**Background**

A systems integrator needs an automatic sheet metal line for a contract shop that runs two manned shifts and an unmanned night. The line is a row of storage towers with a stacker crane, feeding a press brake, a turret punch and a laser cutter, each loaded automatically. The integrator adds the fence, light barriers and supply cabinets. We expect to build 10 lines a year.

**Goals**

- Keep at least 40 pallets in circulation, each with 3 t of 3000 x 1500 mm sheet (oversize to 3025 x 1520) stacked 100 mm high.
- Bring any stored pallet to any free cell within two minutes.
- Load steel sheet up to 25 mm thick (883 kg) at the laser and take the cut work off again; load up to 4.5 mm (159 kg) at the punch.
- Present blanks up to 80 kg to the brake on any of their four edges.
- Drop no sheet when power fails.
- Price aim: EUR 1.3 million for storage and handling, without the three process machines.

**Constraints**

- Hall space 40 x 10.5 m, 5 m clear height.
- Existing slab, at most 3 MPa under any storage foot.
- Nothing delivered longer than 12 m.
- 400 V three-phase, 90 kW in all; 6 bar air.
- Process machines are bought complete. Brake: 3050 mm wide, die top at 935 mm, tooling to our choice. Punch table at 920 mm. Laser table at 650 mm, on support slats 4 mm thick and 110 mm apart.
- Indoors, 5 to 40 °C, with metal dust and oil mist.
- EN 528 for the crane; emergency stops at every cell and along the aisle.
- The maker is a medium-sized machine builder. It turns, mills (up to 2 m), welds, paints, saws, folds and cuts plate, and can buy castings, forgings, extrusions, gears, hydraulics and controls.

## Design

**A rack that the cells can reach through**

A full pallet sets most sizes. With 3 t of sheet and about 360 kg of its own it weighs 33 kN.

My first question is where the crane runs. Between rack and cells, its floor rail would cross the rails that carry pallets out to the cells, and the crane could not pass. So the crane runs behind the rack, and carts run out through the feet of towers one, four and six. The brake needs one cart. Punch and laser get two decks each, raw sheet above and finished work below, so the crane needn't change pallets between loading and unloading.

This costs shelves. A stack on an upper cart reaches 1150 mm, above the second shelf at 1105, so towers four and six lose their two lowest places. The outer pick-up points lie 17.5 m apart, which six towers of 3.5 m fill. Six towers of eight levels, less four places, give 44.

Pallets on wheels, pulled out by a hook, would allow closer levels. But 48 shelves and five carts mean 53 pallets and 212 wheels with axles. Against the price aim I choose plain welded pallets and put the mechanism on the crane, as two telescopic forks. Forks need height. At a pitch of 385 mm there are 225 mm between a 100 mm stack and the slats above. The extended sections are 108 deep, which leaves 117 for sag and approach. I estimate 39 mm of sag at the pallet's far edge; a pitch of 300 would leave only 32.

A post between two towers carries eight quarter pallets from each side, 132 kN. On 150 x 150 x 6 tube (3456 mm²) that is 38 MPa. Loaded forks lean the crane on the rack with 33 kN x 1.74 m = 57 kNm, which over the 1.18 m frame depth adds 49 kN. The rack's own weight and a laden cart passing the post add about 17 kN. All 198 kN make 57 MPa, and held only at its foot the post would buckle at about 440 kN, so S235 will do. A 300 mm square foot presses with 2.2 MPa; a 200 mm one would reach 5.

**One crane, with 3 t held 1.74 m out**

A single mast beside a 3240 mm pallet would always carry the load more than 1.6 m off its axis. Two masts 3960 apart take it between them. With the forks out, the chains pull 0.19 m nearer to the load, so 51 kNm remains. Two guide blocks 290 apart on each mast take it as 51 / (2 x 0.29) = 88 kN each, across the rail. Screws should not hold that, so the size 45 roller rails lie between welded shoulders, and thrust bars on the carriage bear on the blocks' flanks.

The drives, each with a brake:

- Hoist: carriage and full pallet weigh about 4.6 t. At a sprocket radius of 101.5 mm they ask 4600 Nm plus losses, of 6700. At 12 m/min that is 9 kW, and I fit 15. Doubling the speed would need about 30 kW, which the connection can't spare.
- Travel: 540 Nm on a 315 wheel gives 3.4 kN, or 0.5 m/s² for 7 t.
- Forks: 0.5 m/s² at the top section asks 3360 x 0.5 x 2 = 3.4 kN at the pinion, which gives 5.
- Carts: 160 Nm on 160 wheels gives 2 kN for 3.8 t. At 20 m/min a laden cart brings about 210 J to two rubber buffers of 125 J each.

The right-hand cart wheels straddle a bright bar and the left ones are plain, so the rails needn't be exactly parallel.

**Three tables, three ways of holding sheet**

For brake and punch I compare a six-axis robot on a track with a gantry. The robot could follow a blank as it swings up in a V-die, but a long-reach arm and its track cost more than one beam with three slides. I choose the gantry and wiping tools in the brake, which keep the blank level, so no tilt axis is needed. One module of carriage, ram and cross arm serves both cells, with ram and arm cut to suit and the whole turned half round at the punch. The brake's version adds a wrist: 150 Nm against about 84 kgm² of blank and gripper gives 1.8 rad/s².

The 300 x 400 x 10 beam sags 0.9 mm under 630 kg at mid-span. With all 660 kg of the punch gantry's moving mass counted, the lift needs 6.5 kN less 2.7 from its air cylinder; its pinion gives 4.7. The traverse's 1250 N gives 1.9 m/s². At the cross arm the same 1250 N moves some 250 to 300 kg.

The laser needs more. Cups can load a whole sheet but can't lift loose cut parts. Its tool therefore has 24 cups and two combs of 26 tines, which enter between the table's slats with 43 mm to spare on each side. Under 883 kg a tine carries 17 kg at 545 mm from its back bar: 91 Nm on 1.44 cm³ is 63 MPa, with 4 mm of droop.

Cups of 150 mm hold 950 N each at -60 kPa, 2.6 times the heaviest sheet in all. The punch's and brake's cups hold more than three times theirs. At punch and laser one corner cup sits on a lifting cylinder and peels the top sheet off the stack, and a probe looks for doubles.

Ram, tool and sheet weigh 15.5 kN. Two air cylinders carry 5.4, and the rack drive gives 16. If the air fails, its brake holds 32 Nm x 50 / 0.05 m = 32 kN. The bridge's 2.4 kN moves 2.3 t at 1 m/s². Each comb has 3.1 kN against about 870 N of drag. Its drive arm is held at one end only. Alone, it would give way to the pinion by nearly 4 mm near full stroke, where module 2 teeth, which reach only 4 mm into each other, would jump. So a track roller, the same as at the crane's top, runs 0.5 mm behind the rack, opposite the pinion, and keeps the teeth 3.5 mm deep in mesh. The handler's 200 x 200 x 8 beams stand on three posts a side: the longer span sags 2.5 mm, where end posts alone would allow 17.

**Straight rails on members too long to mill**

At ten lines a year, castings and press tools don't pay. Nearly everything is sawn section and laser-cut plate, welded and painted. S355 goes where wear, threads or stress ask for it, and aluminium into the two light grippers.

Beams and masts are over 3 m long and don't fit our mill. They are straightened after welding and drilled, and rails and racks are aligned on filled epoxy, nominally 5 mm thick. The screws are tightened once it has set.

Rails, racks, gearmotors, forks, chains and bearings are bought. Servos have their drives built in, so one hybrid cable runs to each robot and rolls in a loop at each slide that it crosses. The crane takes power from an enclosed conductor bar. Bearings are sealed, guide blocks have wipers, and the bridge hides its cross shaft, whose middle length lifts out to free both drives.

**Putting it up**

The rack's side frames are anchored first, then tied. Stations and carts follow, then the light gantries, the pallets and the crane, the three machines, and the laser handler last. The top rail comes in four lengths of 5750 mm and the floor rail in four of 5500.

**Against the brief**

- 40 pallets: met, 44. The line is delivered with all 48 places filled; the four pallets in the upper carts' way, and one for each cart, must come out before work starts.
- 3 t and a 100 mm stack: met by calculation, with about 50 MPa in the pallet's slats and 3.36 t on two forks of 2 t each; fork sag to be tested under proof load. Oversize sheet: met, 3025 x 1520 fits the 3240 x 1560 pallet and passes the runners with 42 mm a side.
- Two minutes: to be tested. Two crane runs of 17.5 s, four fork strokes of 8.7 s and 8 s of cart travel make 78 s before ramps.
- 883, 159 and 80 kg: met on cup force and lift force, with every cup on the sheet.
- Cut work taken off: to be tested. Parts that could tip through the 90 mm gaps between tines must stay tabbed to the sheet.
- Any of four edges: met for blanks over about 2.6 m long, and only with wiping tools. Shorter ones stay open: the 2.4 m gripper must take hold again, off centre, for each short edge, which needs a set-down table that isn't in the model yet, or a shorter gripper. Whether any parts need a V-die, and so a tilt axis, is to be asked of the buyer.
- No dropped sheet: to be tested. Each pump has a tank and a check valve. How long they hold must be worked out; if a power cut at night can outlast them, a catch or a backed-up pump must be added.
- Hall: met. 35.7 m long, or 36.5 with a sheet held at the bend gantry's end, by 9.2 m; 4.36 m high with the laser ram up.
- Slab: met, 2.2 MPa.
- 12 m: met. The laser cutter is longest at 9.4 m.
- 90 kW: to be tested. All else adds up to 71 kW, which leaves 19 for the laser cutter. A fibre source for 25 mm steel can draw more with its chiller, so its rating must be fixed before release, and the other drives staggered if need be.
- 400 V and 6 bar: met.
- Dust and temperature: to be tested.
- EN 528: to be assessed. The carriage has two safety gears.
- Emergency stops: met, eight.
- Price: not costed. Plain pallets, one gantry module for two cells and unmilled weldments serve it.

design.py (build123d, millimetres) builds the pieces and their assembly, and ends with product, the parts list, where each made piece names the folder of its shop programs. Its other words: bodies: what moves as one, the first standing still; joins: how the copies of a body hold; joints: a tree, each at 0 in the pose drawn; stops: copies that meet at the end of a range; loops: pins that close a linkage; couples: gears, screws, belts and cables; followers: pushed along until they touch; cables: drawn only; order: each copy with the way it comes from, and how far; show: about six seconds of the product at work; stands: false if it is held, hung or bolted down; mounted: what a wall, door or bench holds; carries: the load of its use; yearly: how many are made in a year; spec: the ratings, loads, sizes and flows of such a product; drives: what moves each axis; tools: tool points with their payload. Part 1 of 6:

FILE: design.py
"""Flexible sheet metal line: six storage towers with a stacker crane, five carts, and gantry robots at a press brake, a turret punch and a laser cutter."""

import math
from collections import defaultdict, namedtuple
from contextlib import contextmanager

from build123d import *


X, Y, Z = Vector(1, 0, 0), Vector(0, 1, 0), Vector(0, 0, 1)
HOME = Location()
SIDES = (-1, 1)
CUT = Mode.SUBTRACT
Screws = namedtuple("Screws", "d length way seats")  # seats: where the heads bear; way: where the shanks point


def frame(origin, x, z):
    """A place, from its origin and the ways that its own X and Z point."""
    return Location(Plane(origin, x, z))


def point(place, p):
    return (place * Pos(*p)).position


def heading(place, way):
    return point(place, way) - place.position


def grid(us, vs, z):
    return [(u, v, z) for u in us for v in vs]


def square(side, z):
    return grid((-side / 2, side / 2), (-side / 2, side / 2), z)


def spaced(first, last, count):
    return [first + (last - first) * k / (count - 1) for k in range(count)]


def carried(screws, *places):
    """The same screws at each of several places that face one way."""
    return Screws(screws.d, screws.length, heading(places[0], screws.way), [point(place, seat) for place in places for seat in screws.seats])


# ======== Sizes

# Sheet and pallet
SHEET = (3000, 1500)
PALLET_L, PALLET_W, PALLET_H = 3240, 1560, 80
SLAT, SLATS = (120, 60, 5), 8  # hollow sections: width, height, wall
PALLET_END = (120, PALLET_H, 5)
SLAT_L = PALLET_L - 2 * PALLET_END[0]
SLAT_INSET, PALLET_LIFT = 15, 40  # the edge slats stand back to pass the strippers; the forks lift a pallet this far off a cart, and 55 off a shelf
EDGE_SLAT_Y = (PALLET_W - SLAT[0]) / 2 - SLAT_INSET
HOOK_HOLE_X, HOOK_HOLE_D = 1440, 60  # for lifting hooks
END_SOCKETS, SOCKET_D = (1530, 500), 25  # for stacking pins, outside a stack of 3025

# Fasteners; all screws and studs on what moves are set with medium thread lock
CAP_SCREW = {6: (10, 5, 6.6, 1), 8: (13, 6, 9, 1.25), 10: (16, 8, 11, 1.5), 12: (18, 10, 13.5, 1.75), 14: (21, 12, 16, 2), 16: (24, 14, 17.5, 2)}  # ISO 4762: head, key, clearance, pitch
ANCHOR_D, ANCHOR_HOLE = 20, 24  # each plate is levelled on packers and grouted; z = 0 is the top of the grout, and anchors are drawn down to it only
PLATE = 20  # base plates, flanges and carriage plates
EDGE_BREAK, HAND_OPENING = 0.4, 100  # ground on large plates, round openings that take a hand, and on the free ends of sections; small pieces are tumbled
PLAY = 0.05  # between the fixed and the moving part of a bought unit
KEY = {22: (6, 6, 3.5), 32: (10, 8, 5), 40: (12, 8, 5), 60: (18, 11, 7)}  # DIN 6885 by shaft: width, height, depth in the shaft

# End stops. Rubber buffers end the slow axes: diameter, height, stud
BUFFER_D, BUFFER_H, BUFFER_STUD = 50, 40, (10, 12)
HEAVY_BUFFER, HOIST_BUFFER, BUFFER_PAD = (80, 63, (12, 16)), (125, 100, (16, 20)), 70
CART_BUFFER = (60, BUFFER_H, BUFFER_STUD)  # a laden cart brings 0.2 kJ to two
# Shock absorbers end the fast ones: a laden gantry carriage brings 0.9 kJ, the bridge 1.2 kJ to two, the crane 3.7 kJ
Absorber = namedtuple("Absorber", "d stroke length seat flange screw axis block")
ABSORBER, CRANE_ABSORBER = Absorber(45, 75, 246, 246, 70, 8, 57, (80, 100, 30)), Absorber(64, 150, 450, 200, 100, 12, 125, (130, 190, 80))

# The long members exceed the mill. They are straightened after welding, and each rail and rack is aligned on a bed of filled epoxy resin, 2 to 8 thick:
# the first rail to a straightedge, the second by running its carriage along it. The screws are tightened once it has set
BED = 5
EPOXY = "filled epoxy resin for bedding rails, 160 MPa in compression"

# Profile rails with flanged blocks, ISO 12090; seat and top count from the tube's face. Sizes 25 to 35 have every second screw
Guide = namedtuple("Guide", "width height screw length seat top block_w block_l across along block_screw block_length pitch")
G25 = Guide(23, 22, 6, 25, BED + 13, BED + 36, 70, 84, 57, 45, 8, 30, 120)
G30 = Guide(28, 26, 8, 30, BED + 14, BED + 42, 90, 98, 72, 52, 10, 35, 160)
G35 = Guide(34, 29, 8, 30, BED + 17, BED + 48, 100, 112, 82, 62, 10, 35, 160)
G45 = Guide(45, 38, 12, 40, BED + 21, BED + 60, 120, 186, 100, 80, 12, 40, 52.5)

# Racks with their pinions, drawn at the pitch line
Gear = namedtuple("Gear", "width height screw length seat pinion pitch")
M2, M4 = Gear(24, 22, 6, 30, BED + 17, 64, 250), Gear(39, 35, 8, 45, BED + 30, 100, 125)  # module 2 has every second screw
RACK_M2 = "helical rack and pinion set, module 2, 30 teeth, hardened and ground, cut to length"
RACK_M4 = "straight rack and pinion set, module 4, 25 teeth, hardened and ground, cut to length"
SPLINE = (55, 51, 26)  # DIN 5480 W55 x 2 on the laser lift: tips, roots, teeth
# A servo's pinion slides on its key or spline, H7 on h6, and a screw in the shaft's end clamps it against a shoulder: no press loads the gearbox's bearings
Hub = namedtuple("Hub", "d length washer washer_t screw screw_length")
PINION_HUBS = {22: Hub(40, 19, 32, 6, 8, 20), 32: Hub(50, 19, 44, 9, 12, 30), 60: Hub(80, 16, 66, 9, 12, 30)}  # by shaft
PINION_FACE, WASHER_PROUD, TIP_GAP, PINION_KEY_L = 2, 4, 1, 36  # the pinion's face over the rack's foot; the shaft ends short of the washer
SUNK_SCREW = {8: (17.92, 4.96, 5), 12: (26.88, 7.44, 8)}  # ISO 10642: head, its height, key

# Gearmotors: the gearbox's side and height, the motor's side or diameter and length, output shaft, pilot, screws
Motor = namedtuple("Motor", "box height motor length shaft pilot screw lengthwise", defaults=[False])  # lengthwise: the flange lies along the motor, not across it
SERVO_S, SERVO_M, SERVO_L = Motor(90, 104, 80, 170, 22, 70, 8), Motor(120, 152, 130, 260, 32, 90, 10), Motor(160, 198, 180, 290, 60, 120, 12)
AC_S, AC_M, AC_L = Motor(170, 180, 160, 330, 40, 80, 10), Motor(220, 240, 220, 480, 60, 110, 12), Motor(300, 320, 300, 700, 60, 130, 16)
FORK_MOTOR = AC_S._replace(lengthwise=True)  # it clears the hoist shaft when the carriage squeezes its buffers
MOTOR_FLANGE, MOTOR_SCREW_L = 16, 35
FLANGE_BEARING = {40: (130, 102, 50, 14), 60: (175, 143, 68, 16)}  # UCF208 and UCF212 by bore: side, holes, height, screw
COUPLINGS = {40: (76, 100, Screws(8, 25, -Y, [(x, 10, z) for x in (-29, 29) for z in (-25, 25)])),  # split clamp couplings by bore: diameter, length, screws
             60: (130, 220, Screws(12, 35, -Y, [(x, 18, z) for x in (-47, 47) for z in (-80, -30, 30, 80)]))}
SHAFT_COUPLING, HOIST_COUPLING = "rigid two-piece clamp coupling, bore 40, 450 Nm", "rigid two-piece keyed clamp coupling, bore 60, 5000 Nm"
STOP_BLOCK, HEAVY_STOP_BLOCK, STOP_AXIS = (50, 85, 30), (80, 95, 40), 52  # carry a buffer
STRIKER = (60, 111)
BOX, GLAND, REAR_ENTRY = (200, 110, 90), 25, 30  # junction box, and the holes for cables
TRUNK, LEAD, HOSE, SIGNAL = 20, 12, 8, 6  # diameters of cables and hoses
LOOP_SPARE = 40  # each run of a rolling loop keeps this much straight at the end of its travel
SUPPLY_BOX = "supply box IP65 25 A with keyed sockets, earth stud, air coupling and two-channel emergency stop button"
BOX_SCREWS = Screws(6, 12, -Z, grid((-BOX[0] / 2 - 10, BOX[0] / 2 + 10), (0,), 4))
STOP_BOX, STOP_STATION = (80, 80, 60), "emergency stop station IP65, 24 V, two channels, with keyed sockets"
SENSOR_D, SENSOR_Z, SENSOR_BRACKET, SENSOR_REACH = 18, (-60, 4), (40, 10), 90  # barrel sensors M18 x 1: tail and face from the bracket's front
SENSOR_NUT_Z = (-SENSOR_BRACKET[1] - 4, -SENSOR_BRACKET[1])
LIMIT_CAM, SENSING_GAP = (40, 20, 100), 4
CHAIN_ARM = (50, 6)  # takes the moving end of an energy chain

# Rack
BAY, TOWERS, LEVELS = 3500, 6, 8
LEVEL_PITCH, FIRST_SHELF = 385, 720
RACK_H, RACK_D = 3850, 1180  # depth between the posts' middles
POST = (150, 150, 6)
BAY_HALF = (BAY - POST[0]) / 2
BASE, BASE_HOLES = 300, 230
RUNNER = (120, 80, 10)  # angle; a stack of 3025 passes between two with 42 a side
RUNG, RUNG_L = (100, 50, 6), 1460  # angle; ties the posts half way between two runners
RUNNER_STOP, SHELF_PLAY = (80, 10, 60), 5  # keeps a pallet from being pushed through
AISLE_STOP, AISLE_STOP_POSTS = frame((0, POST[1] / 2, 1300), Z, Y), (0, TOWERS // 2, TOWERS)
TOP_TIE, CROSS_TIE, FOOT_TIE = (150, 100, 10), (100, 100, 4), (100, 150, 4)
CROSS_TIE_X, FOOT_TIE_Z = 1450, 180
CAP_T, CAP_REACH = 15, 200
POST_TOP = RACK_H - TOP_TIE[1] - CAP_T
CAP_SCREWS = Screws(10, 25, Z, grid((150,), (-40, 40), POST_TOP))
TOP_RAIL, RAIL_OVERHANG, RAIL_LENGTHS = (120, 150, 6), 1000, 4
TOP_RAIL_L = (TOWERS * BAY + 2 * RAIL_OVERHANG) / RAIL_LENGTHS
TOP_RAIL_Y, TOP_RAIL_Z = RACK_D + (TOP_TIE[0] + TOP_RAIL[0]) / 2, 3835
BLADE, BLADE_Y = (20, 60), TOP_RAIL_Y + 40  # the bar that the crane's rollers grip
STATIONS = {0: (-2290, (-1170,)), 3: (-2290, (-1360, -1510)), 5: (-2980, (-2040, -2150))}  # by tower: front end of the rails, and where each deck's cart stands
DOUBLE_BAYS = [bay for bay, (_, carts) in STATIONS.items() if len(carts) == 2]

# Stacker crane
CRANE_AT = ((TOWERS - 0.5) * BAY, 2330)
TRAVEL, HOIST, REACH = (-(TOWERS - 1) * BAY - 50, 50), (-1010, 2010), (-1000, 0)  # each of the forks' two stages makes REACH: 2000 in all
PALLET_STROKE, HOIST_UP = CRANE_AT[1] - RACK_D / 2, {"hoist": 800}
PALLET_WAY, PAST_AISLE = Vector(0, PALLET_STROKE, PALLET_LIFT), 3600
SOLE, FLOOR_RAIL, FLOOR_RAIL_L = (400, PLATE), (60, 25), 5500
TRACK_START = -220
SOLE_ANCHORS = grid(spaced(300, FLOOR_RAIL_L - 300, 4), (-80, 80), PLATE)
RAIL_TOP = SOLE[1] + FLOOR_RAIL[1]
CRANE_WHEEL_D, CRANE_WHEEL_W = 315, 100
MAST, MAST_X, HEAD_HALF, HEAD_Z = (200, 200, 12), 1980, 2120, 4040
WHEEL_X, AXLE_Z = (-1400, MAST_X), RAIL_TOP + CRANE_WHEEL_D / 2
SILL_HALF, SILL_Y, SILL_Z, SILL_STEP, SEAT_Z = 2160, 100, (60, 295), 1850, 400
FORK_NOTCH = (300, 20)  # length and depth in the webs under each fork: room for the hoist buffers' stroke
SILL_COVER_X, SILL_COVER_Z, DIAPHRAGM_X = (-1200, 1780), 210, -1630
MAST_PLATE = (260, 340)
MAST_SCREWS = Screws(16, 40, -Z, grid((-90, 0, 90), (-135, 135), SEAT_Z + 2 * PLATE))
HEAD_JOINT = Pos(0, 0, HEAD_Z - SEAT_Z - 2 * PLATE)  # the head beam is bolted on with the same two plates as a mast's foot
WHEEL_BEARINGS = [frame((x, SILL_Y, AXLE_Z), X, Y) for x in WHEEL_X]
TRAVEL_SEAT = frame((MAST_X, 215, AXLE_Z), Z, Y)
BUSH_WAY, BUSH_SCREW_R = 120, 42  # the wheels' taper bushes are tightened through these holes in the webs, before the bearings cover them
TORQUE_ARM, TORQUE_BUSH, TORQUE_BOSS_D = 300, (40, 32), 50  # the travel gearbox hangs on its axle, and leans on one rubber bush
TORQUE_EYE = frame((MAST_X - TORQUE_ARM, TRAVEL_SEAT.position.Y - PLATE / 2, AXLE_Z), X, Y)
DOWEL, DOWEL_SEATS = (10, 32), grid((0,), (-120, 120), -18)  # two pins take the reversing torque from the gearbox's flange into the arm
DIAMOND_LAND, DIAMOND_W, DIAMOND_PLAY = 1.5, 6, 0.1  # the second is relieved along the line of centres, so their distance may be 0.3 out
TORQUE_SCREW = Screws(16, 55, -Z, [(0, 0, TORQUE_BUSH[1] / 2)])
SHAFT_D, IDLE_AXLE, DRIVE_AXLE, KEY_L = 60, (-175, 175), (-175, 485), 90
MAST_RAIL = (G45, 3540)
MAST_RAIL_AT = frame((-MAST[0] / 2, 0, 450), Z, -X)
SHOULDER = (20, 10)  # one each side of the rail, which takes 90 kN across from each block when the loaded forks are out
CATCH_BAR, CATCH_X, CATCH_Z = (16, 50), 1935, (560, 3850)  # the bar on each mast that the safety gear grips
CHAIN_X, CHAIN_Y, CHAIN_Z, SPROCKET_D, CHAIN = 1710, -290, (200, 4130), 203, (76, 26)  # duplex roller chain 20B-2 on 20 teeth
CHAIN_ROWS, CHAIN_ANCHOR, CHAIN_ANCHOR_Z = (-18, 18), (200, 25), (390, 680)
CHAIN_BOLT = (24, 60, 110)  # thread, half its length, and the chain's end from the anchor's middle
LUG_GAP, SPROCKET_PIN_D, PIN_HEAD, RACE_D = 100, 50, (62, 8), 58  # needle bearings NA4910
PIN_SCREW = Screws(12, 30, Z, [(0, 0, -LUG_GAP / 2 - PLATE - 10)])
HOIST_BRACKET_X, OUTER_BRACKET_X, COUPLING_X, COUPLING_KEY = 1590, -1850, 300, 55
HOIST_SHAFTS = {"left": ((-1925, COUPLING_X - 1), (COUPLING_X - COUPLING_KEY, -CHAIN_X)), "right": ((COUPLING_X + 1, 2530), (COUPLING_X + COUPLING_KEY, CHAIN_X, 2270, 2400))}  # ends, keys
HOIST_SEAT = frame((SILL_HALF + PLATE, CHAIN_Y, CHAIN_Z[0]), Z, X)
GUIDE_Y, GUIDE_Z, ROLLER_D, ROLLER_STUD = BLADE_Y - CRANE_AT[1], 3690, 62, 24
STUD_L, STUD_THREAD_L, ROLLER_WASHER, NUT_H = 49.5, 25, (26, 44, 8), 19  # KR62, with a washer DIN 7989 that keeps the nut on the thread
ROLLER_SCREWS = Screws(12, 35, Z, grid((-42, 42), (GUIDE_Y + 120, GUIDE_Y + 230), GUIDE_Z - 2 * PLATE))
ROLLER_SEATS = grid((0,), [GUIDE_Y + side * (BLADE[0] / 2 + ROLLER_D / 2 + 0.6) for side in SIDES], GUIDE_Z)
CARRIAGE_Z = 110 - HOIST[0]  # underside of the lift carriage
CARRIAGE_BEAM, CARRIAGE_BEAM_Y, CHEEK_H = (120, 200, 10), 720, 850
SHIM = 3  # a pack between each block and the carriage, made up to suit from 0 to 6
CHEEK_X = MAST_X - MAST[0] / 2 - G45.top - SHIM
CHEEK_BLOCKS = [frame((MAST_X - MAST[0] / 2, 0, z), Z, -X) for z in (455, 745)]
TOP_BUFFER_X = CHEEK_X - PLATE - BUFFER_PAD / 2
THRUST_BAR = (20, 30, 150)  # bears on a block's flank when the loaded forks are out
SAFETY_GEAR, SAFETY_GEAR_Z = (165, (110, 210), 150), 575
SAFETY_SCREWS = Screws(16, 40, X, [(CHEEK_X - PLATE, y, z) for y in (135, 185) for z in (-50, 50)])
FORK_X, FORK_L, FORK_H, FORK_SHAFT = 800, 1800, 170, (-220, 38)
UNDER_PALLET = FIRST_SHELF + LEVEL_PITCH + PALLET_H - SLAT[1] - CARRIAGE_Z - CARRIAGE_BEAM[1] - FORK_H  # the hoist's place when the forks touch a pallet of the second level
FORK_SCREWS = Screws(10, 25, -Z, grid((-110, 110), [side * CARRIAGE_BEAM_Y + y for side in SIDES for y in (-30, 30)], 14))
FORK_SEAT = frame((0, FORK_SHAFT[0], CARRIAGE_BEAM[1] + FORK_SHAFT[1]), -Y, -X)
FORK_SWITCH = frame((0, FORK_L / 2 + 5, 148), Z, -Y)
SHELF_SENSOR = frame((1200, -CARRIAGE_BEAM_Y - 20, CARRIAGE_BEAM[1] + SENSOR_REACH), Z, -Y)  # sees whether a shelf is taken
OVERHANG_SENSOR = frame((1300, -CARRIAGE_BEAM_Y - CARRIAGE_BEAM[0] / 2 - SENSOR_REACH, 170), -Y, Z)  # looks up the gap between load and rack
LIFT_BOX = Pos(1300, 0, CARRIAGE_BEAM[1])
DISTANCE_LASER = frame((SILL_HALF + PLATE, 0, 330), Y, X)
LASER_SCREWS = Screws(6, 12, -Z, grid((-42, 42), (0,), 4))
REFLECTOR = frame((-255, 0, CRANE_ABSORBER.block[1]), Y, Z)
TRAVEL_SWITCH = frame((1200, -SILL_Y - SENSOR_REACH, PLATE + LIMIT_CAM[1] + SENSING_GAP + SENSOR_Z[1]), -Y, -Z)
HOIST_SWITCH = frame((CHEEK_X + SENSOR_REACH, -MAST[1] / 2 - LIMIT_CAM[1] - SENSING_GAP - SENSOR_Z[1], 615), X, Y)
CABINET, CABINET_AT = (800, 1000, 300), frame((MAST[0] / 2, 0, 1900), Y, X)
INVERTERS, SENSOR_GLANDS = (-250, 0, 250), (105, 135)
SEAL_WASHER = (10.7, 18, 1.5)
CABINET_SCREWS = Screws(10, 16, -Z, grid((-60, 60), (-450, 450), 3 + SEAL_WASHER[2]))
BAR_Y, BAR_Z, BAR_WALL, BAR_SLOT = (170, 258), (30, 84), 4, 9  # conductor bar: a shut housing on feet, with a slot in its side that no finger enters
CONDUCTOR, CONDUCTOR_Y, SHOE_W = (14, 2), (212, 240), 8
CONDUCTORS = [(y, z) for y in CONDUCTOR_Y for z in (BAR_Z[0] + BAR_WALL + CONDUCTOR[1] / 2, BAR_Z[1] - BAR_WALL - CONDUCTOR[1] / 2)]
BAR_SCREWS = Screws(8, 25, -Z, grid(spaced(500, FLOOR_RAIL_L - 500, 4), (BAR_Y[0] - 18,), BAR_Z[0]))
COLLECTOR_SCREWS = Screws(8, 25, -Y, [(x, SILL_Y + 8, 130) for x in (-50, 50)])
TRAVEL_MOTOR = "bevel gear motor 400 V 5.5 kW, 540 Nm at the output, gearbox 24:1, with shrink disc clamp, spring brake 20 Nm and absolute encoder"  # it brakes with 3 kN, less than the wheel grips
HOIST_MOTOR = "bevel gear motor 400 V 15 kW, 6700 Nm at the output, gearbox 75:1, keyed hollow shaft with clamp, spring brake 200 Nm and absolute encoder"  # a full pallet asks 5000 Nm
CONDUCTOR_UNIT = "enclosed conductor bar IP23, 4 poles with earth, 400 V 60 A, in lengths of 5.5 m, with sliding feet, end feed and sprung current collector"
CHAIN_UNIT = "duplex roller chain 20B-2, 8 m, with two end bolts M24 x 1.5, one with a 24 V load cell for overload and slack chain"
IDLER = "idler sprocket 20B-2, 20 teeth, on two sealed needle bearings NA4910 with inner rings"
EXTRACTOR_MOTOR = "bevel gear motor 400 V 1.1 kW, 150 Nm at the output, gearbox 45:1, with shrink disc clamp, brake 14 Nm and encoder"
FORK = "telescopic fork 1800 long, stroke 2000, 2 t, three sections on rollers, with rack and pinion gearbox and clamp hub"
CABINET_UNIT = "crane switch cabinet 400 V, wired and earthed, with main switch, emergency stop button, fuses, filter fan, three inverters, braking resistor, 24 V supply, safety controller and radio link"

# Transfer stations and carts; a cart counts from its middle on top of the rails
DECKS = (230, FIRST_SHELF)  # tops of the rails
TRACK, TRACK_REAR, TRACK_BAR, TREAD_X = (120, 80, 8), 1400, (30, 20), 1580  # the wheels run on a bright bar on each tube
TRACK_Z = -TRACK_BAR[1] - TRACK[1] / 2
STATION_LEG, REAR_LEG_Y, GUARD_Z, FRONT_BAR, FRONT_BAR_Z = (100, 100, 4), -300, 940, (60, 100, 4), 505
FRONT_BAR_OUT = 10  # from the legs' middles: room for the stroke of the lower cart's buffers
LEG_X = BAY_HALF + STATION_LEG[0] / 2
LEG_ANCHORS = grid((0,), (-100, 100), PLATE)
SPREADER, SPREADER_Y = (50, 50, 3), -1960
CART_H, CART_WHEEL_D, CART_AXLE_Y, CART_AXLE_X = 250, 160, 450, (1060, 1650)  # each wheel has a short axle in two bearings
CART_SIDE_X, CART_HALF, CART_TIE, CART_TIE_Y, SADDLE = 1530, 650, (100, 80, 5), 590, (100, 60, 5)
FLANGE_PLAY = 1  # a side. The right wheels straddle their bar; the left ones are plain, so the gauge may be 13 out
PALLET_STOP, PALLET_FLARE, PALLET_PLAY = (25, 24), 15, 3  # wedges that centre a pallet both ways as it is set down
TREAD_W, HUB_D, HUB_L, PIN_D = 60, 70, 34, 10
WHEEL_FACE_X = TREAD_X - TREAD_W / 2
AXLE_D, PIN_AT, FLANGE = 40, TREAD_W + HUB_L / 2, (186, 2)  # shafts are ground bar h6; a flange's diameter and cone
FENDER_T, FENDER_X, CART_BUFFER_X = 10, 1665, 1648
CART_TROUGH, CART_TROUGH_Y, CART_TROUGH_Z = (50, 30, 4), (-450, RACK_D + POST[1] / 2), 125  # for an energy chain 30 wide, above the wheels' hubs
CART_LANE, CART_CHAIN_END, CART_GLAND = 1650, (450, 234), (100, 130)
TRACK_BOX = frame((TRACK[0] / 2, RACK_D / 2, TRACK_Z), Y, X)
CART_BEARINGS = [frame((CART_SIDE_X - PLATE, side * CART_AXLE_Y, CART_WHEEL_D / 2), Y, -X) for side in SIDES]
BEARING_SPAN = 260
CART_SEAT = frame((0, CART_AXLE_Y, CART_WHEEL_D / 2), -Y, X)  # the motor lies inside the frame, out of the crane's aisle
CART_MOTOR = "bevel gear motor 400 V 1.1 kW, 160 Nm at the output, gearbox 36:1, with shrink disc clamp, brake 5 Nm and encoder"

# The two light gantry robots. Sizes count from the top of the beam under the carriage; Y points to the ram
Gantry = namedtuple("Gantry", "name at turn beam legs rail travel ram lift bracket arm arm_rail arm_rack reach tool")
BEND = Gantry("Bend", (-1700, -4020, 2430), 0, (-2320, 1370, 4900), (-1, 1), (-2110, 4670), (-1780, 4270), (-1280, 1140), (-420, 580), 100, (-580, 1880), (-560, 1480), (-130, 1530), (-900, 700), 2010)
PUNCH = Gantry("Punch", (12500, -1470, 2900), 180, (-2000, 1190, 4090), (-1,), (-1730, 4000), (-1400, 3550), (-740, 1410), (-1240, 40), -110, (-240, 1430), (-160, 1380), (270, 1430), (-800, 300), 690)
AT_BEND_CART, AT_PUNCH_CART, PAST_HOOD = {"bend traverse": BAY / 2 - BEND.at[0]}, {"punch traverse": -435, "punch reach": -650}, {"punch reach": -220}  # taught places
DRAWN_BACK, LONG_EDGE, SHORT_EDGE = ({"bend reach": reach} for reach in (BEND.reach[0] + 10, 60, -690))  # to turn a whole sheet, and to hold its edges to the back gauge
BEAM, HEAD_DROP = (300, 400, 10), 200
LEG, LEG_FLANGE = (BEAM[1], BEAM[0], BEAM[2]), (420, 420)
LEG_SCREWS = Screws(16, 40, -Z, grid((-150, 0, 150), (-180, 180), -BEAM[1]))
KNEE, SPLAY, FOOT_HALF, GUSSET_T = 640, 480, 675, 10
FOOT_ANCHORS = grid((-242, 242), (-610, 610), PLATE)
REAR_POST_AT, SERVICE_HOLE, BEAM_HOLE_Z = (2780, -680), (100, 1890), -170  # the punch gantry's second leg stands behind the beam
LEG_BOX = frame((-LEG[0] / 2, 0, 1300), Y, -X)  # on the end face, where its stop button is reached from outside the cell
TOP_RAIL_AT, SIDE_RAIL_AT, X_RACK_Y, X_BLOCKS = -95, -340, 95, (-200, 200)
SADDLE_HALF, APRON_Z = 250, (-630, 100)
APRON_Y = BEAM[0] / 2 + G30.top
RAM, RAM_FACE = (300, 200, 6), APRON_Y + PLATE + G25.top
RAM_Y = RAM_FACE + RAM[1] / 2
RAIL_GAUGE = (-100, 100)
TOP_BLOCKS = [Pos(x, TOP_RAIL_AT) for x in X_BLOCKS]
SIDE_BLOCKS = [frame((x, BEAM[0] / 2, SIDE_RAIL_AT), X, Y) for x in X_BLOCKS]
RAM_BLOCKS = [frame((x, RAM_FACE, z), Z, -Y) for x in RAIL_GAUGE for z in (-440, -10)]
X_SEAT = Pos(-130, X_RACK_Y - M2.pinion / 2, G30.top + PLATE)
Z_SEAT = frame((0, APRON_Y, -530), X, -Y)
CYLINDER_X, CYLINDER_D, CYLINDER_L, ROD_L = 225, 100, 1500, 1950
CYLINDER_REACH = RAM_Y - APRON_Y - PLATE
CYLINDER_SCREWS = Screws(10, 35, -Z, square(92, MOTOR_FLANGE))
RAM_FOOT_Y, WING_Y, STRIKER_AT = (150, 1010), (630, 740), (202, 500)
ARM, ARM_TOP = (300, 100, 6), -PLATE - G25.top  # from the ram's lower end
ARM_BLOCKS = [frame((x, y, ARM_TOP), Y, Z) for x in RAIL_GAUGE for y in (195, 520)]
Y_SEAT = frame((0, 600, 0), Y, Z)

# Cup frames, from the tool's middle under the arm
CUP_BAR, CUP_H, CUP_STUD = (25, 40), 130, (12, 15)
# At the two raw sheet stacks, the vacuum draws one corner cup up as soon as it seals: it peels the top sheet off the next
PEEL_BORE, PEEL_STROKE, PEEL_ROD, PEEL_PISTON, PEEL_WALL, PEEL_TOP = 63, 25, 16, 10, 5, -35
PEEL_FLOOR = PEEL_TOP - PEEL_STROKE - PEEL_PISTON
PEEL_UNIT = f"vacuum lifting cylinder, bore {PEEL_BORE}, stroke {PEEL_STROKE}, with NBR suction cup, stud M12 and shut-off valve"
BOX_PAD = (BOX[0] + 50, 60, 10)  # tapped seat on a thin tube
TURN_UNIT, TURN_FLANGE_Z = Motor(140, 104, 80, 170, 90, 120, 10), -30
HUB_SCREWS = Screws(10, 35, Z, square(44, TURN_FLANGE_Z - PLATE))
GRIPPER_L, GRIPPER_Y = 2400, 200
GRIPPER_CUPS = spaced(-1155, 1155, 12)
GRID_X, GRID_W, GRID_SPAR, GRID_SPAR_Y = (-360, 1730), 1240, (80, 60, 4), 300
GRID_RIBS, GRID_CUPS = spaced(GRID_X[0] + 30, GRID_X[1] - 30, 6), spaced(-570, 570, 4)
GRID_PROBE, HOLDER = 380, 24
GRID_SCREWS = Screws(6, 30, Z, grid((-125, 125), spaced(-240, 240, 5), -PLATE))
BEND_PUMP, PUNCH_PUMP = frame((ARM[0] / 2, BEND.arm[1] - 150, ARM_TOP - ARM[1] / 2), Y, X), Pos(500, GRID_SPAR_Y, BOX_PAD[2] - PLATE)
CARRIAGE_BOX = Pos(0, TOP_RAIL_AT, G30.top + PLATE)
TRUNK_Y, TRUNK_Z, TRUNK_HOLE, TRUNK_EXIT = -15, -300, 60, 1050  # the trunk runs in the beam, then on its top, in a lane of 79 between blocks and pinion
COVER_Y, COVER_Z, COVER_T, COVER_SLOT = 160, G30.top + PLATE + 160, 4, (260, 80)  # lid over servo and box; it takes the moving end of the energy chain
COVER_SCREWS = Screws(6, 12, -Z, [(side * x, y, COVER_Z + COVER_T) for x, y in ((140, -140), (230, 145)) for side in SIDES])
RAM_LANE, WRIST_BORE = (-90, 110), 20  # where the lead runs down inside the ram, and how high it leaves
SERVO = "AC servo motor {} kW, {} Nm at the output, with built-in drive for a 560 V DC bus, safe torque off, gearbox {}:1, holding brake {} Nm and absolute encoder"
X_SERVO, Z_SERVO, Y_SERVO = SERVO.format(3, 40, 6, 12), SERVO.format(3, 150, 20, 12), SERVO.format(0.75, 40, 20, 3)
TURN_SERVO = SERVO.format(0.75, 150, 100, 3) + ", output flange on a crossed roller bearing"
BALANCER = "air balance cylinder, bore 80, stroke 1350, 6 bar, with regulator"

# Laser handler, from the middle of its bridge on the floor
HANDLER_AT, HANDLER_H, HANDLER_Y = (21790, -2040), 2200, 1610
HANDLER_POSTS, HANDLER_TUBE, CORNER_HOLE = (-4660, -270, 3590), (200, 200, 8), 60
BEAM_UNDER = HANDLER_H - HANDLER_TUBE[1]
INNER_Y = HANDLER_Y - HANDLER_TUBE[0] / 2
END_TIE, FLOOR_TIE, FLOOR_TIE_Z = (100, 150, 5), (80, 60, 4), 85
POST_ANCHORS = [(0, side * 135, PLATE) for side in SIDES]
HANDLER_BOX = frame((0, HANDLER_TUBE[1] / 2, 1300), Z, Y)
TRAVERSE, LIFT, COMB_STROKE = (-2880, 1550), (-650, 350), (0, 800)
AT_SHUTTLE, COMBS_OPEN = {"laser traverse": 1477}, {"front fork comb": 755, "rear fork comb": 755}  # taught places
TRUCK, TRUCK_X, TRUCK_BLOCKS = (140, 60), (-470, 790), (-360, 680)
TRUCK_ENDS, RAIL_RUNOUT = (TRAVERSE[0] + TRUCK_X[0], TRAVERSE[1] + TRUCK_X[1]), 25
HANDLER_RAIL = (TRUCK_ENDS[0] - RAIL_RUNOUT, TRUCK_ENDS[1] + RAIL_RUNOUT)
HANDLER_RACK, PITCH_LINE_Z = (-3060, 1590), 2146  # the pinions stay in mesh through the absorbers' stroke
SIDE_RACK = M4._replace(pitch=2 * M4.pitch)  # every second screw
BRIDGE_HALF, BRIDGE_L, BRIDGE_Z, BRIDGE_T, BELLY_Y = 150, 1680, (2090, 2440), 10, 1455
BRIDGE_IN, TRUCK_TOP = BRIDGE_HALF - BRIDGE_T, HANDLER_H + G35.top + TRUCK[1]
HAND_HOLE, HAND_HOLE_Y = 100, 1250
BULKHEADS, MOTOR_BULKHEAD = (-1400, 700, 1400), -700
LID_SCREWS = Screws(8, 25, -Z, grid((-100, 100), (0,), BRIDGE_Z[1] + BRIDGE_T))
CROSS_SHAFT = (-72, PITCH_LINE_Z + M4.pinion / 2)
SHAFT_SPLIT, PINION_Y = 500, INNER_Y - BED  # the shaft's middle length lifts out, which frees both drives
PINION_PIN, CABLE_WAY = M4.width + 4 + HUB_L / 2, (-80, 2365)
TROUGH, TROUGH_X, TROUGH_Z = (100, 50, 6), (-800, 1700), 2050  # angle under the trunk cable's loop
BRIDGE_BOX = frame((70, 1050, BRIDGE_Z[0] + BRIDGE_T), Y, Z)
BRIDGE_SERVO, MOTOR_OFFSET = Motor(120, 110, 130, 260, 40, 80, 10), 125
BULKHEAD_FACE = frame((CROSS_SHAFT[0], -PLATE / 2, CROSS_SHAFT[1]), X, -Y)
LIFT_PLATE_Y, LIFT_PLATE_Z, LIFT_BRACKET_Z, LIFT_CYLINDER_Y = 300, (1955, 2590), 2430, 235
BUFFER_NOTCH = (70, 2030)  # in the lift plate's lower edge
LIFT_PAD = Pos(BRIDGE_HALF + BUFFER_PAD / 2, 25, LIFT_PLATE_Z[1] + PLATE)  # the ram's weight comes down on it
HEAVY_RAM, HEAVY_RAM_Z, HEAVY_RAIL_L, HEAVY_RACK_L, HEAVY_GAUGE = (200, 300, 8), (1590, 4010), 2300, 1400, (-115, 115)
HEAVY_FACE = BRIDGE_HALF + PLATE + G35.top
TOOL_X = HEAVY_FACE + HEAVY_RAM[0] / 2
LIFT_CYLINDER_X = BRIDGE_HALF + PLATE + CYLINDER_REACH
LIFT_CYLINDERS = [frame((LIFT_CYLINDER_X, side * LIFT_CYLINDER_Y, LIFT_BRACKET_Z), -Y, Z) for side in SIDES]
LIFT_BLOCKS = [frame((HEAVY_FACE, y, z), Z, -X) for y in HEAVY_GAUGE for z in (2015, 2520)]
HEAVY_GLAND, RAM_LOOP_Y = Vector(72, HEAVY_RAM[1] / 2, 2650), 340  # from the ram's axis
LIFT_SEAT = frame((BRIDGE_HALF, 25, 2275), Y, -X)

# Its tool, from the ram's axis; the rear comb is described, and the front one is the same turned half round
TOOL_L, RIB_Z, RIB_L = 2800, 1470, 1550
RIBS, RIB_CUPS = [side * x for side in SIDES for x in (230, 550, 1010, 1350)], (-550, 0, 550)
SPAR, EDGE_BAR, SPARS = (100, 80, 3), (80, 80, 3), (-725, -250, 250, 725)
RIB, BOSS_D, TOOL_PAD, TOOL_PAD_X = (50, 25, 3), 30, (50, 90, PLATE), 140  # bosses and pads take the threads
TOOL_SCREWS = Screws(12, 35, -Z, grid((-TOOL_PAD_X, TOOL_PAD_X), (-275, -225, 225, 275), HEAVY_RAM_Z[0]))
YOKE, YOKE_X, YOKE_Z = (60, 60, 4), 730, 1660
COMB_ARM, COMB_ARMS, COMB_DRIVE_X, COMB_ARM_Y = (40, 60, 6), (-790, 690), 60, (-290, 1020)
COMB_ARM_TOP = RIB_Z - PLATE - G25.top
COMB_BACK, COMB_BACK_Y = (80, 100, 3), 980
TINE, TINES, TINE_TIP = (20, 30, 2), spaced(-1375, 1375, 26), 40
TINE_TOP = COMB_ARM_TOP - COMB_ARM[1] - COMB_BACK[1]
STRIPPER, STRIPPER_Y, STRIPPERS = (8, 30), PALLET_W / 2, [x + 25 for x in TINES[::2]]  # fingers that hold the work back as the tines draw out
COMB_BLOCKS = [frame((0, y, COMB_ARM_TOP), Y, Z) for y in (600, 850)]
COMB_RAIL, COMB_RAIL_L = frame((0, -270, COMB_ARM_TOP), Y, Z), 1200
COMB_RACK, COMB_RACK_L = frame((COMB_DRIVE_X + 12, 620, COMB_ARM_TOP), -Y, Z), 890
COMB_SERVO = Motor(100, 122, 100, 190, 22, 70, 8)
COMB_SEAT = Pos(COMB_RACK.position.X + M2.pinion / 2, 580, RIB_Z)
COMB_ROLLER = frame((COMB_RACK.position.X - M2.height - ROLLER_D / 2 - 0.5, COMB_SEAT.position.Y, RIB_Z - PLATE), X, -Z)  # backs the rack opposite the pinion, which would push the arm aside
PROBED_RIB, RIB_PROBE = 5, 275
LASER_PUMP = Pos(450, 0, RIB_Z + SPAR[1] + BOX_PAD[2])
BRIDGE_DRIVE, HEAVY_LIFT, COMB_DRIVE = SERVO.format(3, 120, 15, 12) + ", hollow shaft with shrink disc clamp", SERVO.format(5, 800, 50, 32), SERVO.format(1.5, 100, 45, 6)

# The three process machines are products of their own
MACHINE_FOOT, FOOT_SEAT = 200, 220
BRAKE_UNIT = "CNC hydraulic press brake 1350 kN x 3050, 400 V 11 kW, with two servo cylinders, linear encoders, servo motor ball screw back gauge and wiping tools with a sprung pad"
BRAKE_AT, BRAKE_HALF, BRAKE_H, BRAKE_FRAME_X = (-2250, -1270), 1525, 2680, 1290
BED_TOP, DIE_TOP, BLADE_TIP, BRAKE_RAM_Z, BRAKE_STROKE = 820, 935, 1012, (1235, 1600, 2150), (-100, 130)
PAD_Z, GAUGE_STROKE, GAUGE_SCREW = (1000, 1120), (-30, 300), (410, 900)  # the sprung pad clamps the blank before the blade meets it
PAD_STROKE = DIE_TOP - PAD_Z[0] - BRAKE_STROKE[0]
OIL_TANK, BRAKE_PUMP = ((900, 1350), (1450, 1750)), (1120, 1300)
BRAKE_FEET = grid((60 - BRAKE_FRAME_X, BRAKE_FRAME_X - 60), (-250, 1350), PLATE)
BRAKE_CYLINDER_Z, BRAKE_PISTON_Z = (1760, 2440), (1950, 2050)

PUNCH_UNIT = "servo motor turret punch press 300 kN, 400 V 6 kW, with ball screw axes, turret gearbox, brakes and encoders"
PRESS_AT, DRUM_R, HOOD_HALF, HOOD_END, HOOD_Z = (8180, -3370), 660, 590, -2230, (1000, 1985, 2080)  # from the turret's axis
TABLE_Z, TABLE_X, TABLE_Y, TABLE_SLOT, TUFT_PITCH = (860, 920), (-2100, 1950), (-1020, 2230), 1090, 190
SHEET_BEAM_Y, SHEET_BEAM_Z = (2040, 2260), (960, 1110)
TURRET_R, STATION_R, TURRET_STATIONS, TURRET_GEAR_Y = 575, 450, 26, -880
CRANK_Z, CRANK_THROW, WRIST_PIN_Z = 1720, 18, 1450
TOOL_Z, STRIKER_GAP = (945, 985, 1154), 3  # a tool's point, guide and head: the stroke takes the point 6 into its die
Y_SCREW, X_SCREW, SCREW_D, SCREW_LEAD, X_SCREW_LEAD = (0, 750), (2150, 1030), 50, 50, 100
FEED_LOOP = (200, 647, 807)  # the carriage's lead rolls on top of the frame, under the table
PRESS_FEET = grid((-280, 280), (-1900, 2130), PLATE)
FEED_Y, FEED_X = (-1370, 150), (-1250, 1250)  # at its rear end the carriage leaves room for a whole sheet behind the hood
# Both feed screws lie in a fixed bearing at each end. At 1200 mm/s the clamps' screw turns at 720 rpm, and whirls from 1800 over its longest
# free length of 2520; the carriage's turns at 1440, and whirls from 4700 over 1560
JOURNAL, SCREW_BEARING, SCREW_RING = (40, 60), 130, (65, 36)  # diameter and length; the housing's side; the inner rings of its two angular contact bearings
CLAMP_NUT_HALF, SERVO_LENGTH, GEARED_SERVO_LENGTH = 150, 170, 330  # the clamps' servo has a planetary gearbox 4:1
Y_SCREW_ENDS, X_SCREW_ENDS = (630, SHEET_BEAM_Y[1] + FEED_Y[1] + 5), [side * (FEED_X[1] + CLAMP_NUT_HALF + 20) for side in SIDES]  # the bearings' inner faces

LASER_UNIT = "fibre laser cutter 3000 x 1500 with shuttle table, 400 V, with servo motor rack drives, brakes and encoders"
LASER_AT, CABIN_L, CABIN_Y, CABIN_H, CABIN_R = (26000, HANDLER_AT[1]), 4620, (-1510, 1240), 1600, 300  # from the cabin's left end; the bed lies on the handler's centre line
LASER_BED_X, LASER_BED_Y, LASER_BED_Z = (-4210, 4400), (820, 910, 1050), (450, 560)
SHUTTLE_X, SLAT_TOP, SHUTTLE_STROKE = (-4110, -710), 650, (0, 4700)
LASER_FEET = grid((LASER_BED_X[0] + 100, -300), (-LASER_BED_Y[2] - 30, LASER_BED_Y[2] + 30), PLATE)
GIRDER_X, GIRDER_Z, LASER_PINION_R = (2000, 2200), (900, 1150), 60
GIRDER_STROKE, SLIDE_STROKE = (-1100, 1900), (-SHEET[1] / 2, SHEET[1] / 2)
TRAY, BED_TRAY_Z, GIRDER_TRAY_Z = (100, 5), 450, 1030  # ledges under the rolling loops inside the cabin
SHUTTLE_LOOP_Z = (17, 270)  # the shuttle's lead rolls on the bed's floor


# ======== Sketches and features


def rect(u0, u1, v0, v1, radius=0):
    with BuildSketch() as sketch:
        with Locations(((u0 + u1) / 2, (v0 + v1) / 2)):
            if radius:
                RectangleRounded(abs(u1 - u0), abs(v1 - v0), radius)
            else:
                Rectangle(abs(u1 - u0), abs(v1 - v0))
    return sketch.sketch


def pad(width, height, at=(0, 0), radius=0):
    return rect(at[0] - width / 2, at[0] + width / 2, at[1] - height / 2, at[1] + height / 2, radius)


def hollow(width, height, wall, at=(0, 0)):
    """A hollow section; those of steel are hot-finished, EN 10210. Its inner corners are drawn sharp"""
    with BuildSketch() as sketch:
        with Locations(at):
            RectangleRounded(width, height, wall)
            Rectangle(width - 2 * wall, height - 2 * wall, mode=CUT)
    return sketch.sketch


def disc(d, *centres):
    with BuildSketch() as sketch:
        with Locations(*(centres or [(0, 0)])):
            Circle(d / 2)
    return sketch.sketch


def hexagon(flats):
    with BuildSketch() as sketch:
        RegularPolygon(flats / 2, 6, major_radius=False)
    return sketch.sketch


def outline(*corners):
    with BuildSketch() as sketch:
        with BuildLine():
            Polyline(*corners, close=True)
        make_face()
    return sketch.sketch


def symmetric(*half):
    """An outline from its right half."""
    return outline(*half, *[(-u, v) for u, v in reversed(half) if u])


def angle(width, height, wall):
    return outline((0, 0), (width, 0), (width, wall), (wall, wall), (wall, height), (0, height))


def spline(play=0):
    """The flanks are drawn straight"""
    tips, roots, teeth = SPLINE
    corners = [(d / 2 + play, (k + part) * math.tau / teeth) for k in range(teeth) for d, part in ((roots, 0), (tips, 0.2), (tips, 0.5), (roots, 0.7))]
    return outline(*[(r * math.cos(a), r * math.sin(a)) for r, a in corners])


def prism(section, axis, start, end, mode=Mode.ADD):
    """Extrudes a section from start to end. It is drawn in (y, z) for X, in (x, z) for Y and in (x, y) for Z."""
    start, end = sorted((start, end))
    plane = Plane.YZ.offset(start) if axis is X else Plane.XZ.offset(-start) if axis is Y else Plane.XY.offset(start)
    extrude(section.moved(Location(plane)), amount=end - start, dir=axis, mode=mode)


def turned(*corners, at=(0, 0), mode=Mode.ADD):
    """Revolves a half section of (radius, z) about an upright axis."""
    revolve(outline(*corners).moved(Pos(*at) * Location(Plane.XZ)), Axis((*at, 0), Z), mode=mode)


def drill(d, depth, way, mouths):
    with Locations(*[Location(Plane(mouth, z_dir=way)) for mouth in mouths]):
        Cylinder(d / 2, depth, align=(Align.CENTER, Align.CENTER, Align.MIN), mode=CUT)


def clear(screws):
    """Clearance holes for these screws."""
    drill(CAP_SCREW[screws.d][2], screws.length, screws.way, screws.seats)


def sink(screws, depth):
    """Clearance holes with counterbores."""
    clear(screws)
    drill(CAP_SCREW[screws.d][0] + 1, depth, -screws.way, screws.seats)


def tap(screws, beyond=12):
    """Tapped holes for these screws, which run on past their tips."""
    drill(screws.d, screws.length + beyond, screws.way, screws.seats)


def break_edges(plate, least=HAND_OPENING):
    """Chamfers a plate's cut edges on both faces."""
    faces = plate.faces().sort_by(SortBy.AREA)[-2:]
    chamfer([edge for face in faces for rim in face.wires() if round(max(rim.bounding_box().size)) >= least for edge in rim.edges()], EDGE_BREAK)


def break_ends(bar, *ways):
    """Chamfers the sawn ends that face these ways."""
    for way in ways:
        chamfer(max(bar.faces().filter_by(GeomType.PLANE), key=lambda face: face.area * face.normal_at().dot(way)).edges(), EDGE_BREAK)


def open_hole(d, depth, way, mouths):
    """Holes that stay open to the hand: a countersink breaks their edge."""
    drill(d, depth, way, mouths)
    with Locations(*[Location(Plane(mouth, z_dir=way)) for mouth in mouths]):
        Cone(d / 2 + EDGE_BREAK, d / 2, EDGE_BREAK, align=(Align.CENTER, Align.CENTER, Align.MIN), mode=CUT)


def key_slot(d, start, end, interference=0):
    """The outline of a parallel key on a shaft along Z, seen along Y."""
    with BuildSketch() as sketch:
        with Locations((0, (start + end) / 2)):
            SlotOverall(abs(end - start), KEY[d][0] + interference, rotation=90)
    return sketch.sketch


def keyed_bore(d, start, end):
    """Cuts a bore along Z with its keyway toward +Y."""
    width, height, depth = KEY[d]
    prism(disc(d), Z, start, end, CUT)
    prism(rect(-width / 2, width / 2, 0, d / 2 + height - depth + 0.3), Z, start, end, CUT)


def screw_row(length, pitch):
    count = int((length - 40) // pitch) + 1
    return [length / 2 + pitch * (k - (count - 1) / 2) for k in range(count)]


def rail_screws(guide, length):
    return Screws(guide.screw, guide.length, -Z, grid(screw_row(length, guide.pitch), (0,), guide.seat))


def rack_screws(gear, length):
    return Screws(gear.screw, gear.length, -Z, grid(screw_row(length, gear.pitch), (gear.screw + 2 - gear.height,), gear.seat))


def block_screws(guide, grip=PLATE, length=None):
    return Screws(guide.block_screw, length or guide.block_length, -Z, grid((-guide.along / 2, guide.along / 2), (-guide.across / 2, guide.across / 2), guide.top + grip))


def motor_screws(motor):
    x, y = motor.box / 2 - 2 * motor.screw, max(motor.box, motor.motor) / 2 + motor.screw + 2
    if motor.lengthwise:
        x, y = y, x
    return Screws(motor.screw, MOTOR_SCREW_L, -Z, grid(spaced(-x, x, 4 if motor is AC_L else 2), (-y, y), MOTOR_FLANGE))


def motor_axis(motor):
    return MOTOR_FLANGE + 2 + motor.motor / 2


def motor_plug(motor):
    return (motor.box / 2 + motor.length + 25, 0, motor_axis(motor))


def motor_outlet(motor, side):
    return (motor.box / 2 + motor.length - 52, side * (motor.motor / 2 + 25), motor_axis(motor))


def bearing_screws(bore):
    return Screws(FLANGE_BEARING[bore][3], MOTOR_SCREW_L, -Z, square(FLANGE_BEARING[bore][1], MOTOR_FLANGE))


def absorber_screws(a):
    return Screws(a.screw, MOTOR_SCREW_L, -X, [(MOTOR_FLANGE - a.seat, u, a.axis + v) for u, v, _ in square(a.flange - 2.5 * a.screw, 0)])


def cheek_screws():
    return carried(block_screws(G45, PLATE + SHIM), *CHEEK_BLOCKS)


def motor_seat(motor, place, play=0.4):
    """The pilot bore and the tapped holes for a gearmotor."""
    drill(motor.pilot + play, PLATE, heading(place, -Z), [place.position])
    tap(carried(motor_screws(motor), place))


def bearing_seat(bore, *places):
    """The shaft's hole and the tapped holes for flange bearings."""
    drill(bore + 20, PLATE, heading(places[0], -Z), [place.position for place in places])
    tap(carried(bearing_screws(bore), *places))


def rail_section(guide, play=0):
    half, top = guide.width / 2 + play, guide.height
    waist = half - 0.18 * guide.width
    return symmetric(*[(u, BED + v) for u, v in ((half, 0), (half, 0.3 * top), (waist, 0.45 * top), (waist, 0.6 * top), (half, 0.75 * top), (half, top + play))])


def x_ways(g):
    """Where the two rails and the rack lie on a beam, with their screws."""
    start, end = g.rail
    return [(Pos(start, TOP_RAIL_AT), rail_screws(G30, end - start)), (frame((start, BEAM[0] / 2, SIDE_RAIL_AT), X, Y), rail_screws(G30, end - start)),
            (frame((end, X_RACK_Y, 0), -X, Z), rack_screws(M2, end - start))]


def ram_rail_length(g):
    return g.ram[1] - g.ram[0] - 220


def z_ways(g):
    length = ram_rail_length(g)
    rows = [(x, rail_screws(G25, length)) for x in RAIL_GAUGE] + [(M2.pinion / 2, rack_screws(M2, length))]
    return [(frame((x, RAM_FACE, g.ram[0] + 120), Z, -Y), screws) for x, screws in rows]


def y_ways(g):
    rows = [(x, g.arm_rail[0], rail_screws(G25, extent(g.arm_rail))) for x in RAIL_GAUGE] + [(M2.pinion / 2, g.arm_rack[0], rack_screws(M2, extent(g.arm_rack)))]
    return [(frame((x, y, ARM_TOP), Y, Z), screws) for x, y, screws in rows]


def ram_gland(g):
    return Vector(-RAM[0] / 2, RAM_Y, RAM_LANE[1] - sum(g.lift) / 2)


def ram_outlet(g):
    return Vector(RAM_LANE[0], RAM_FACE + RAM[1], g.ram[0] + RAM_LANE[1])

def tap_ways(ways):
    for place, screws in ways:
        tap(carried(screws, place))


def truck_screws():
    return carried(block_screws(G35, TRUCK[1], 80), *[Pos(x, 0, HANDLER_H) for x in TRUCK_BLOCKS])


def side_rack_screws():
    return rack_screws(SIDE_RACK, extent(HANDLER_RACK))


def side_rack(side):
    """Where the rack lies on the inner face of the front or rear beam, teeth up."""
    return frame((HANDLER_RACK[side < 0], side * INNER_Y, PITCH_LINE_Z), X * side, Y * -side)


def heavy_ways():
    rows = [(y, rail_screws(G35, HEAVY_RAIL_L)) for y in HEAVY_GAUGE] + [(LIFT_SEAT.position.Y - M4.pinion / 2, rack_screws(M4, HEAVY_RACK_L))]
    return [(frame((HEAVY_FACE, y, HEAVY_RAM_Z[0] + 15), Z, -X), screws) for y, screws in rows]


def cuboid(xs, ys, zs, mode=Mode.ADD, radius=0):
    prism(rect(*xs, *ys, radius), Z, *zs, mode)


def foot_seats(feet):
    for x, y, top in feet:
        prism(pad(FOOT_SEAT, FOOT_SEAT, (x, y)), Z, 0, top, CUT)


def about(half, middle=0):
    return (middle - half, middle + half)


def extent(ends):
    return ends[1] - ends[0]


# ======== Pieces

# ---- Standard parts


def make_screw(d, length):
    head, key = CAP_SCREW[d][:2]
    with BuildPart() as screw:
        prism(disc(head), Z, 0, d)
        prism(disc(d), Z, -length, 0)
        prism(hexagon(key), Z, d / 2, d, CUT)
    return screw.part


def make_sunk_screw(d, length):
    head, height, key = SUNK_SCREW[d]
    with BuildPart() as screw:
        turned((0, 0), (head / 2, 0), (d / 2, -height), (d / 2, -length), (0, -length))
        prism(hexagon(key), Z, -height / 2, 0, CUT)
    return screw.part


def make_dowel(d, length):
    with BuildPart() as dowel:
        prism(disc(d), Z, 0, length)
        chamfer(dowel.edges().filter_by(GeomType.CIRCLE), d / 10)
    return dowel.part


def make_diamond_pin():
    (d, length), shank = DOWEL, -DOWEL_SEATS[1][2]
    with BuildPart() as pin:
        prism(symmetric((0, DIAMOND_W / 2), (d / 2, DIAMOND_LAND / 2), (d / 2, -DIAMOND_LAND / 2), (0, -DIAMOND_W / 2)), Z, shank, length)
        r = (d - DIAMOND_PLAY) / 2
        turned((0, shank), (r, shank), (r, length - 3), (r - 2, length), (0, length), mode=Mode.INTERSECT)
        turned((0, 0), (d / 2 - 1, 0), (d / 2 + 0.01, 1), (d / 2 + 0.01, shank), (0, shank))
    return pin.part


def make_anchor():
    with BuildPart() as anchor:
        prism(disc(ANCHOR_D), Z, -PLATE, 26)
        prism(disc(37), Z, 0, 3)
        prism(hexagon(30), Z, 3, 21)
    return anchor.part


def make_buffer(d, height, stud):
    with BuildPart() as buffer:
        turned((0, 0), (d / 2, 0), (d / 2 - 4, height), (0, height))
        prism(disc(stud[0]), Z, -stud[1], 0)
    return buffer.part


def make_absorber(a):
    """From its tip, on the face that its block stands on. Rod and body are drawn as one"""
    axis = (0, a.axis)
    with BuildPart() as absorber:
        prism(disc(a.d - 10, axis), X, -12, 0)
        prism(disc(a.d // 3, axis), X, -a.seat, 0)
        prism(disc(a.d, axis), X, -a.length, -a.stroke - 12)
        prism(pad(a.flange, a.flange, axis, 6), X, -a.seat, MOTOR_FLANGE - a.seat)
        clear(absorber_screws(a))
    return absorber.part


def make_coupling_half(bore, cap):
    d, length, screws = COUPLINGS[bore]
    with BuildPart() as half:
        prism(disc(d), Z, *about(length / 2))
        chamfer(half.edges().filter_by(GeomType.CIRCLE), 1)
        prism(disc(bore), Z, *about(length), CUT)
        prism(rect(-d, d, -d, 1) if cap else rect(-d, d, -1, d), Z, *about(length), CUT)
        if cap:
            sink(screws, d)
        else:
            tap(screws, d)
        if cap and bore == SHAFT_D:
            keyed_bore(bore, *about(length))
    return half.part


def make_sensor():
    with BuildPart() as sensor:
        prism(disc(SENSOR_D), Z, *SENSOR_Z)
        prism(hexagon(24), Z, *SENSOR_NUT_Z)  # lock nut
    return sensor.part


def make_key(d, length):
    _, height, depth = KEY[d]
    with BuildPart() as key:
        prism(key_slot(d, -length / 2, length / 2, interference=0.04), Y, d / 2 - depth, d / 2 - depth + height)
    return key.part


# ---- Pallet


def make_pallet_slat():
    with BuildPart() as slat:
        prism(hollow(*SLAT), X, -SLAT_L / 2, SLAT_L / 2)
    return slat.part


def make_pallet_edge_slat():
    with BuildPart() as slat:
        prism(hollow(*SLAT), X, -SLAT_L / 2, SLAT_L / 2)
        open_hole(HOOK_HOLE_D, SLAT[1] / 2, -Z, grid(about(HOOK_HOLE_X), (0,), SLAT[1] / 2))
        break_ends(slat, -X, X)
    return slat.part


def make_pallet_end():
    with BuildPart() as end:
        prism(hollow(*PALLET_END), Y, -PALLET_W / 2, PALLET_W / 2)
        open_hole(SOCKET_D, PALLET_H / 2, -Z, grid(((SLAT_L + PALLET_END[0]) / 2 - END_SOCKETS[0],), about(END_SOCKETS[1]), PALLET_H / 2))
        break_ends(end, -Y, Y)
    return end.part


# ---- Guides, racks, gearmotors and bearings


def make_rail(guide, length):
    with BuildPart() as rail:
        prism(rail_section(guide), X, 0, length)
        sink(rail_screws(guide, length), guide.height)
    return rail.part


def make_rail_bed(guide, length, shoulder=0):
    with BuildPart() as bed:
        prism(rect(*about(guide.width / 2), 0, BED), X, 0, length)
        for side in SIDES if shoulder else ():
            prism(rect(side * guide.width / 2, side * (guide.width / 2 + BED), 0, shoulder), X, 0, length)
        clear(rail_screws(guide, length))
    return bed.part


def make_rack_bed(gear, length):
    with BuildPart() as bed:
        prism(rect(-gear.height, -3, 0, BED), X, 0, length)
        clear(rack_screws(gear, length))
    return bed.part


def make_block(guide):
    cap, under = 12, BED + (8 if guide is G45 else 6)  # end caps with the wipers
    with BuildPart() as block:
        neck, flange = guide.across / 2 - guide.block_screw / 2 - 1, guide.top - guide.block_length + PLATE - 9
        prism(symmetric((neck, under), (neck, flange), (guide.block_w / 2, flange), (guide.block_w / 2, guide.top)), X, cap - guide.block_l / 2, guide.block_l / 2 - cap)
        prism(rect(-neck, neck, under, guide.top - 2), X, -guide.block_l / 2, guide.block_l / 2)
        prism(rail_section(guide, PLAY), X, -guide.block_l, guide.block_l, CUT)
        tap(block_screws(guide))
    return block.part


def make_rack(gear, length):
    with BuildPart() as rack:
        prism(rect(-gear.height, -PLAY, BED, BED + gear.width), X, 0, length)
        sink(rack_screws(gear, length), gear.width)
        drill(gear.screw + 1.2, gear.width, -Z, rack_screws(gear, length).seats)  # room to set the backlash
    return rack.part


def pinion_seat(gear, motor):
    """Where a pinion's bore begins and ends: at the floor of the washer's recess, and at the shaft's shoulder."""
    hub = PINION_HUBS[motor.shaft]
    return PINION_FACE - WASHER_PROUD + hub.washer_t, gear.width + 2 * PINION_FACE + hub.length


def make_pinion(gear, motor):
    hub, (floor, back) = PINION_HUBS[motor.shaft], pinion_seat(gear, motor)
    r = (SPLINE[0] if motor is SERVO_L else motor.shaft) / 2
    with BuildPart() as pinion:
        prism(disc(gear.pinion), Z, PINION_FACE, back - hub.length)
        prism(disc(hub.d), Z, PINION_FACE, back)
        prism(disc(hub.washer + 1), Z, PINION_FACE, floor, CUT)
        chamfer([edge for edge in pinion.edges().filter_by(GeomType.CIRCLE) if abs(edge.arc_center.Z - floor) > 0.1], 1)
        turned((0, back), (r + 1, back), (r - 3, back - 4), (0, back - 4), mode=CUT)  # lead-in
        if motor is SERVO_L:
            prism(spline(0.02), Z, floor, back, CUT)
        else:
            keyed_bore(motor.shaft, floor, back)
    return pinion.part


def make_end_washer(motor):
    hub = PINION_HUBS[motor.shaft]
    head, hole = SUNK_SCREW[hub.screw][0] / 2, CAP_SCREW[hub.screw][2] / 2
    with BuildPart() as washer:
        turned((head, 0), (hub.washer / 2, 0), (hub.washer / 2, -hub.washer_t), (hole, -hub.washer_t), (hole, hole - head))
    return washer.part


def gearbox(motor):
    """The flange, pilot and housing that all gearmotors share; the mounting face is z = 0."""
    sides = (motor.box, max(motor.box, motor.motor) + 4 * motor.screw + 8)
    prism(pad(*(reversed(sides) if motor.lengthwise else sides), radius=6), Z, 0, MOTOR_FLANGE)
    prism(disc(motor.pilot), Z, -5, 0)
    prism(pad(motor.box, motor.box, radius=12), Z, MOTOR_FLANGE, motor.height)
    clear(motor_screws(motor))


def make_servo(motor, bore=0, outlet=0):
    axis, tail = (0, motor_axis(motor)), motor.box / 2 + motor.length
    with BuildPart() as servo:
        gearbox(motor)
        prism(disc(0.7 * motor.motor, axis), X, 0, motor.box / 2 + 15)
        prism(pad(motor.motor, motor.motor, axis, 14), X, motor.box / 2 + 15, tail - 35)  # stator and brake
        prism(disc(0.8 * motor.motor, axis), X, tail - 35, tail)  # encoder
        prism(disc(28, axis), X, tail, motor_plug(motor)[0])  # keyed hybrid plug
        prism(disc(motor.shaft + 2 * PLAY), Z, -5, 70, CUT)
        prism(disc(motor.shaft + 20 + 2 * PLAY), Z, 20 - PLAY, 50 + PLAY, CUT)
        if bore:
            prism(disc(bore), Z, 0, motor.height, CUT)
        if outlet:  # keyed hybrid socket that passes bus, 24 V and stop channels on
            x, y, z = motor_outlet(motor, outlet)
            prism(disc(28, (x, z)), Y, 0, y)
    return servo.part


def end_screw(motor, guide):
    """The screw in the end of a servo's shaft, from the gearbox's mounting face."""
    hub = PINION_HUBS[motor.shaft]
    return Screws(hub.screw, hub.screw_length, Z, [(0, 0, BED - PLATE - guide.top + PINION_FACE - WASHER_PROUD)])


def make_servo_shaft(motor, guide, gear=M2):
    floor, shoulder = (BED - PLATE - guide.top + z for z in pinion_seat(gear, motor))
    tip = floor + TIP_GAP
    with BuildPart() as shaft:
        if motor is SERVO_L:
            prism(spline(), Z, tip, shoulder)
        else:
            _, height, depth = KEY[motor.shaft]
            prism(disc(motor.shaft), Z, tip, shoulder)
            chamfer(shaft.edges().filter_by(GeomType.CIRCLE).sort_by(Axis.Z)[0], 0.5)
            prism(key_slot(motor.shaft, *about(PINION_KEY_L / 2, (tip + shoulder) / 2)), Y, 0, motor.shaft / 2 + height - depth)
        prism(disc(motor.shaft), Z, shoulder, 68)
        prism(disc(motor.shaft + 10), Z, shoulder, -6)
        prism(disc(motor.shaft + 20), Z, 20, 50)
        tap(end_screw(motor, guide), 8)
    return shaft.part
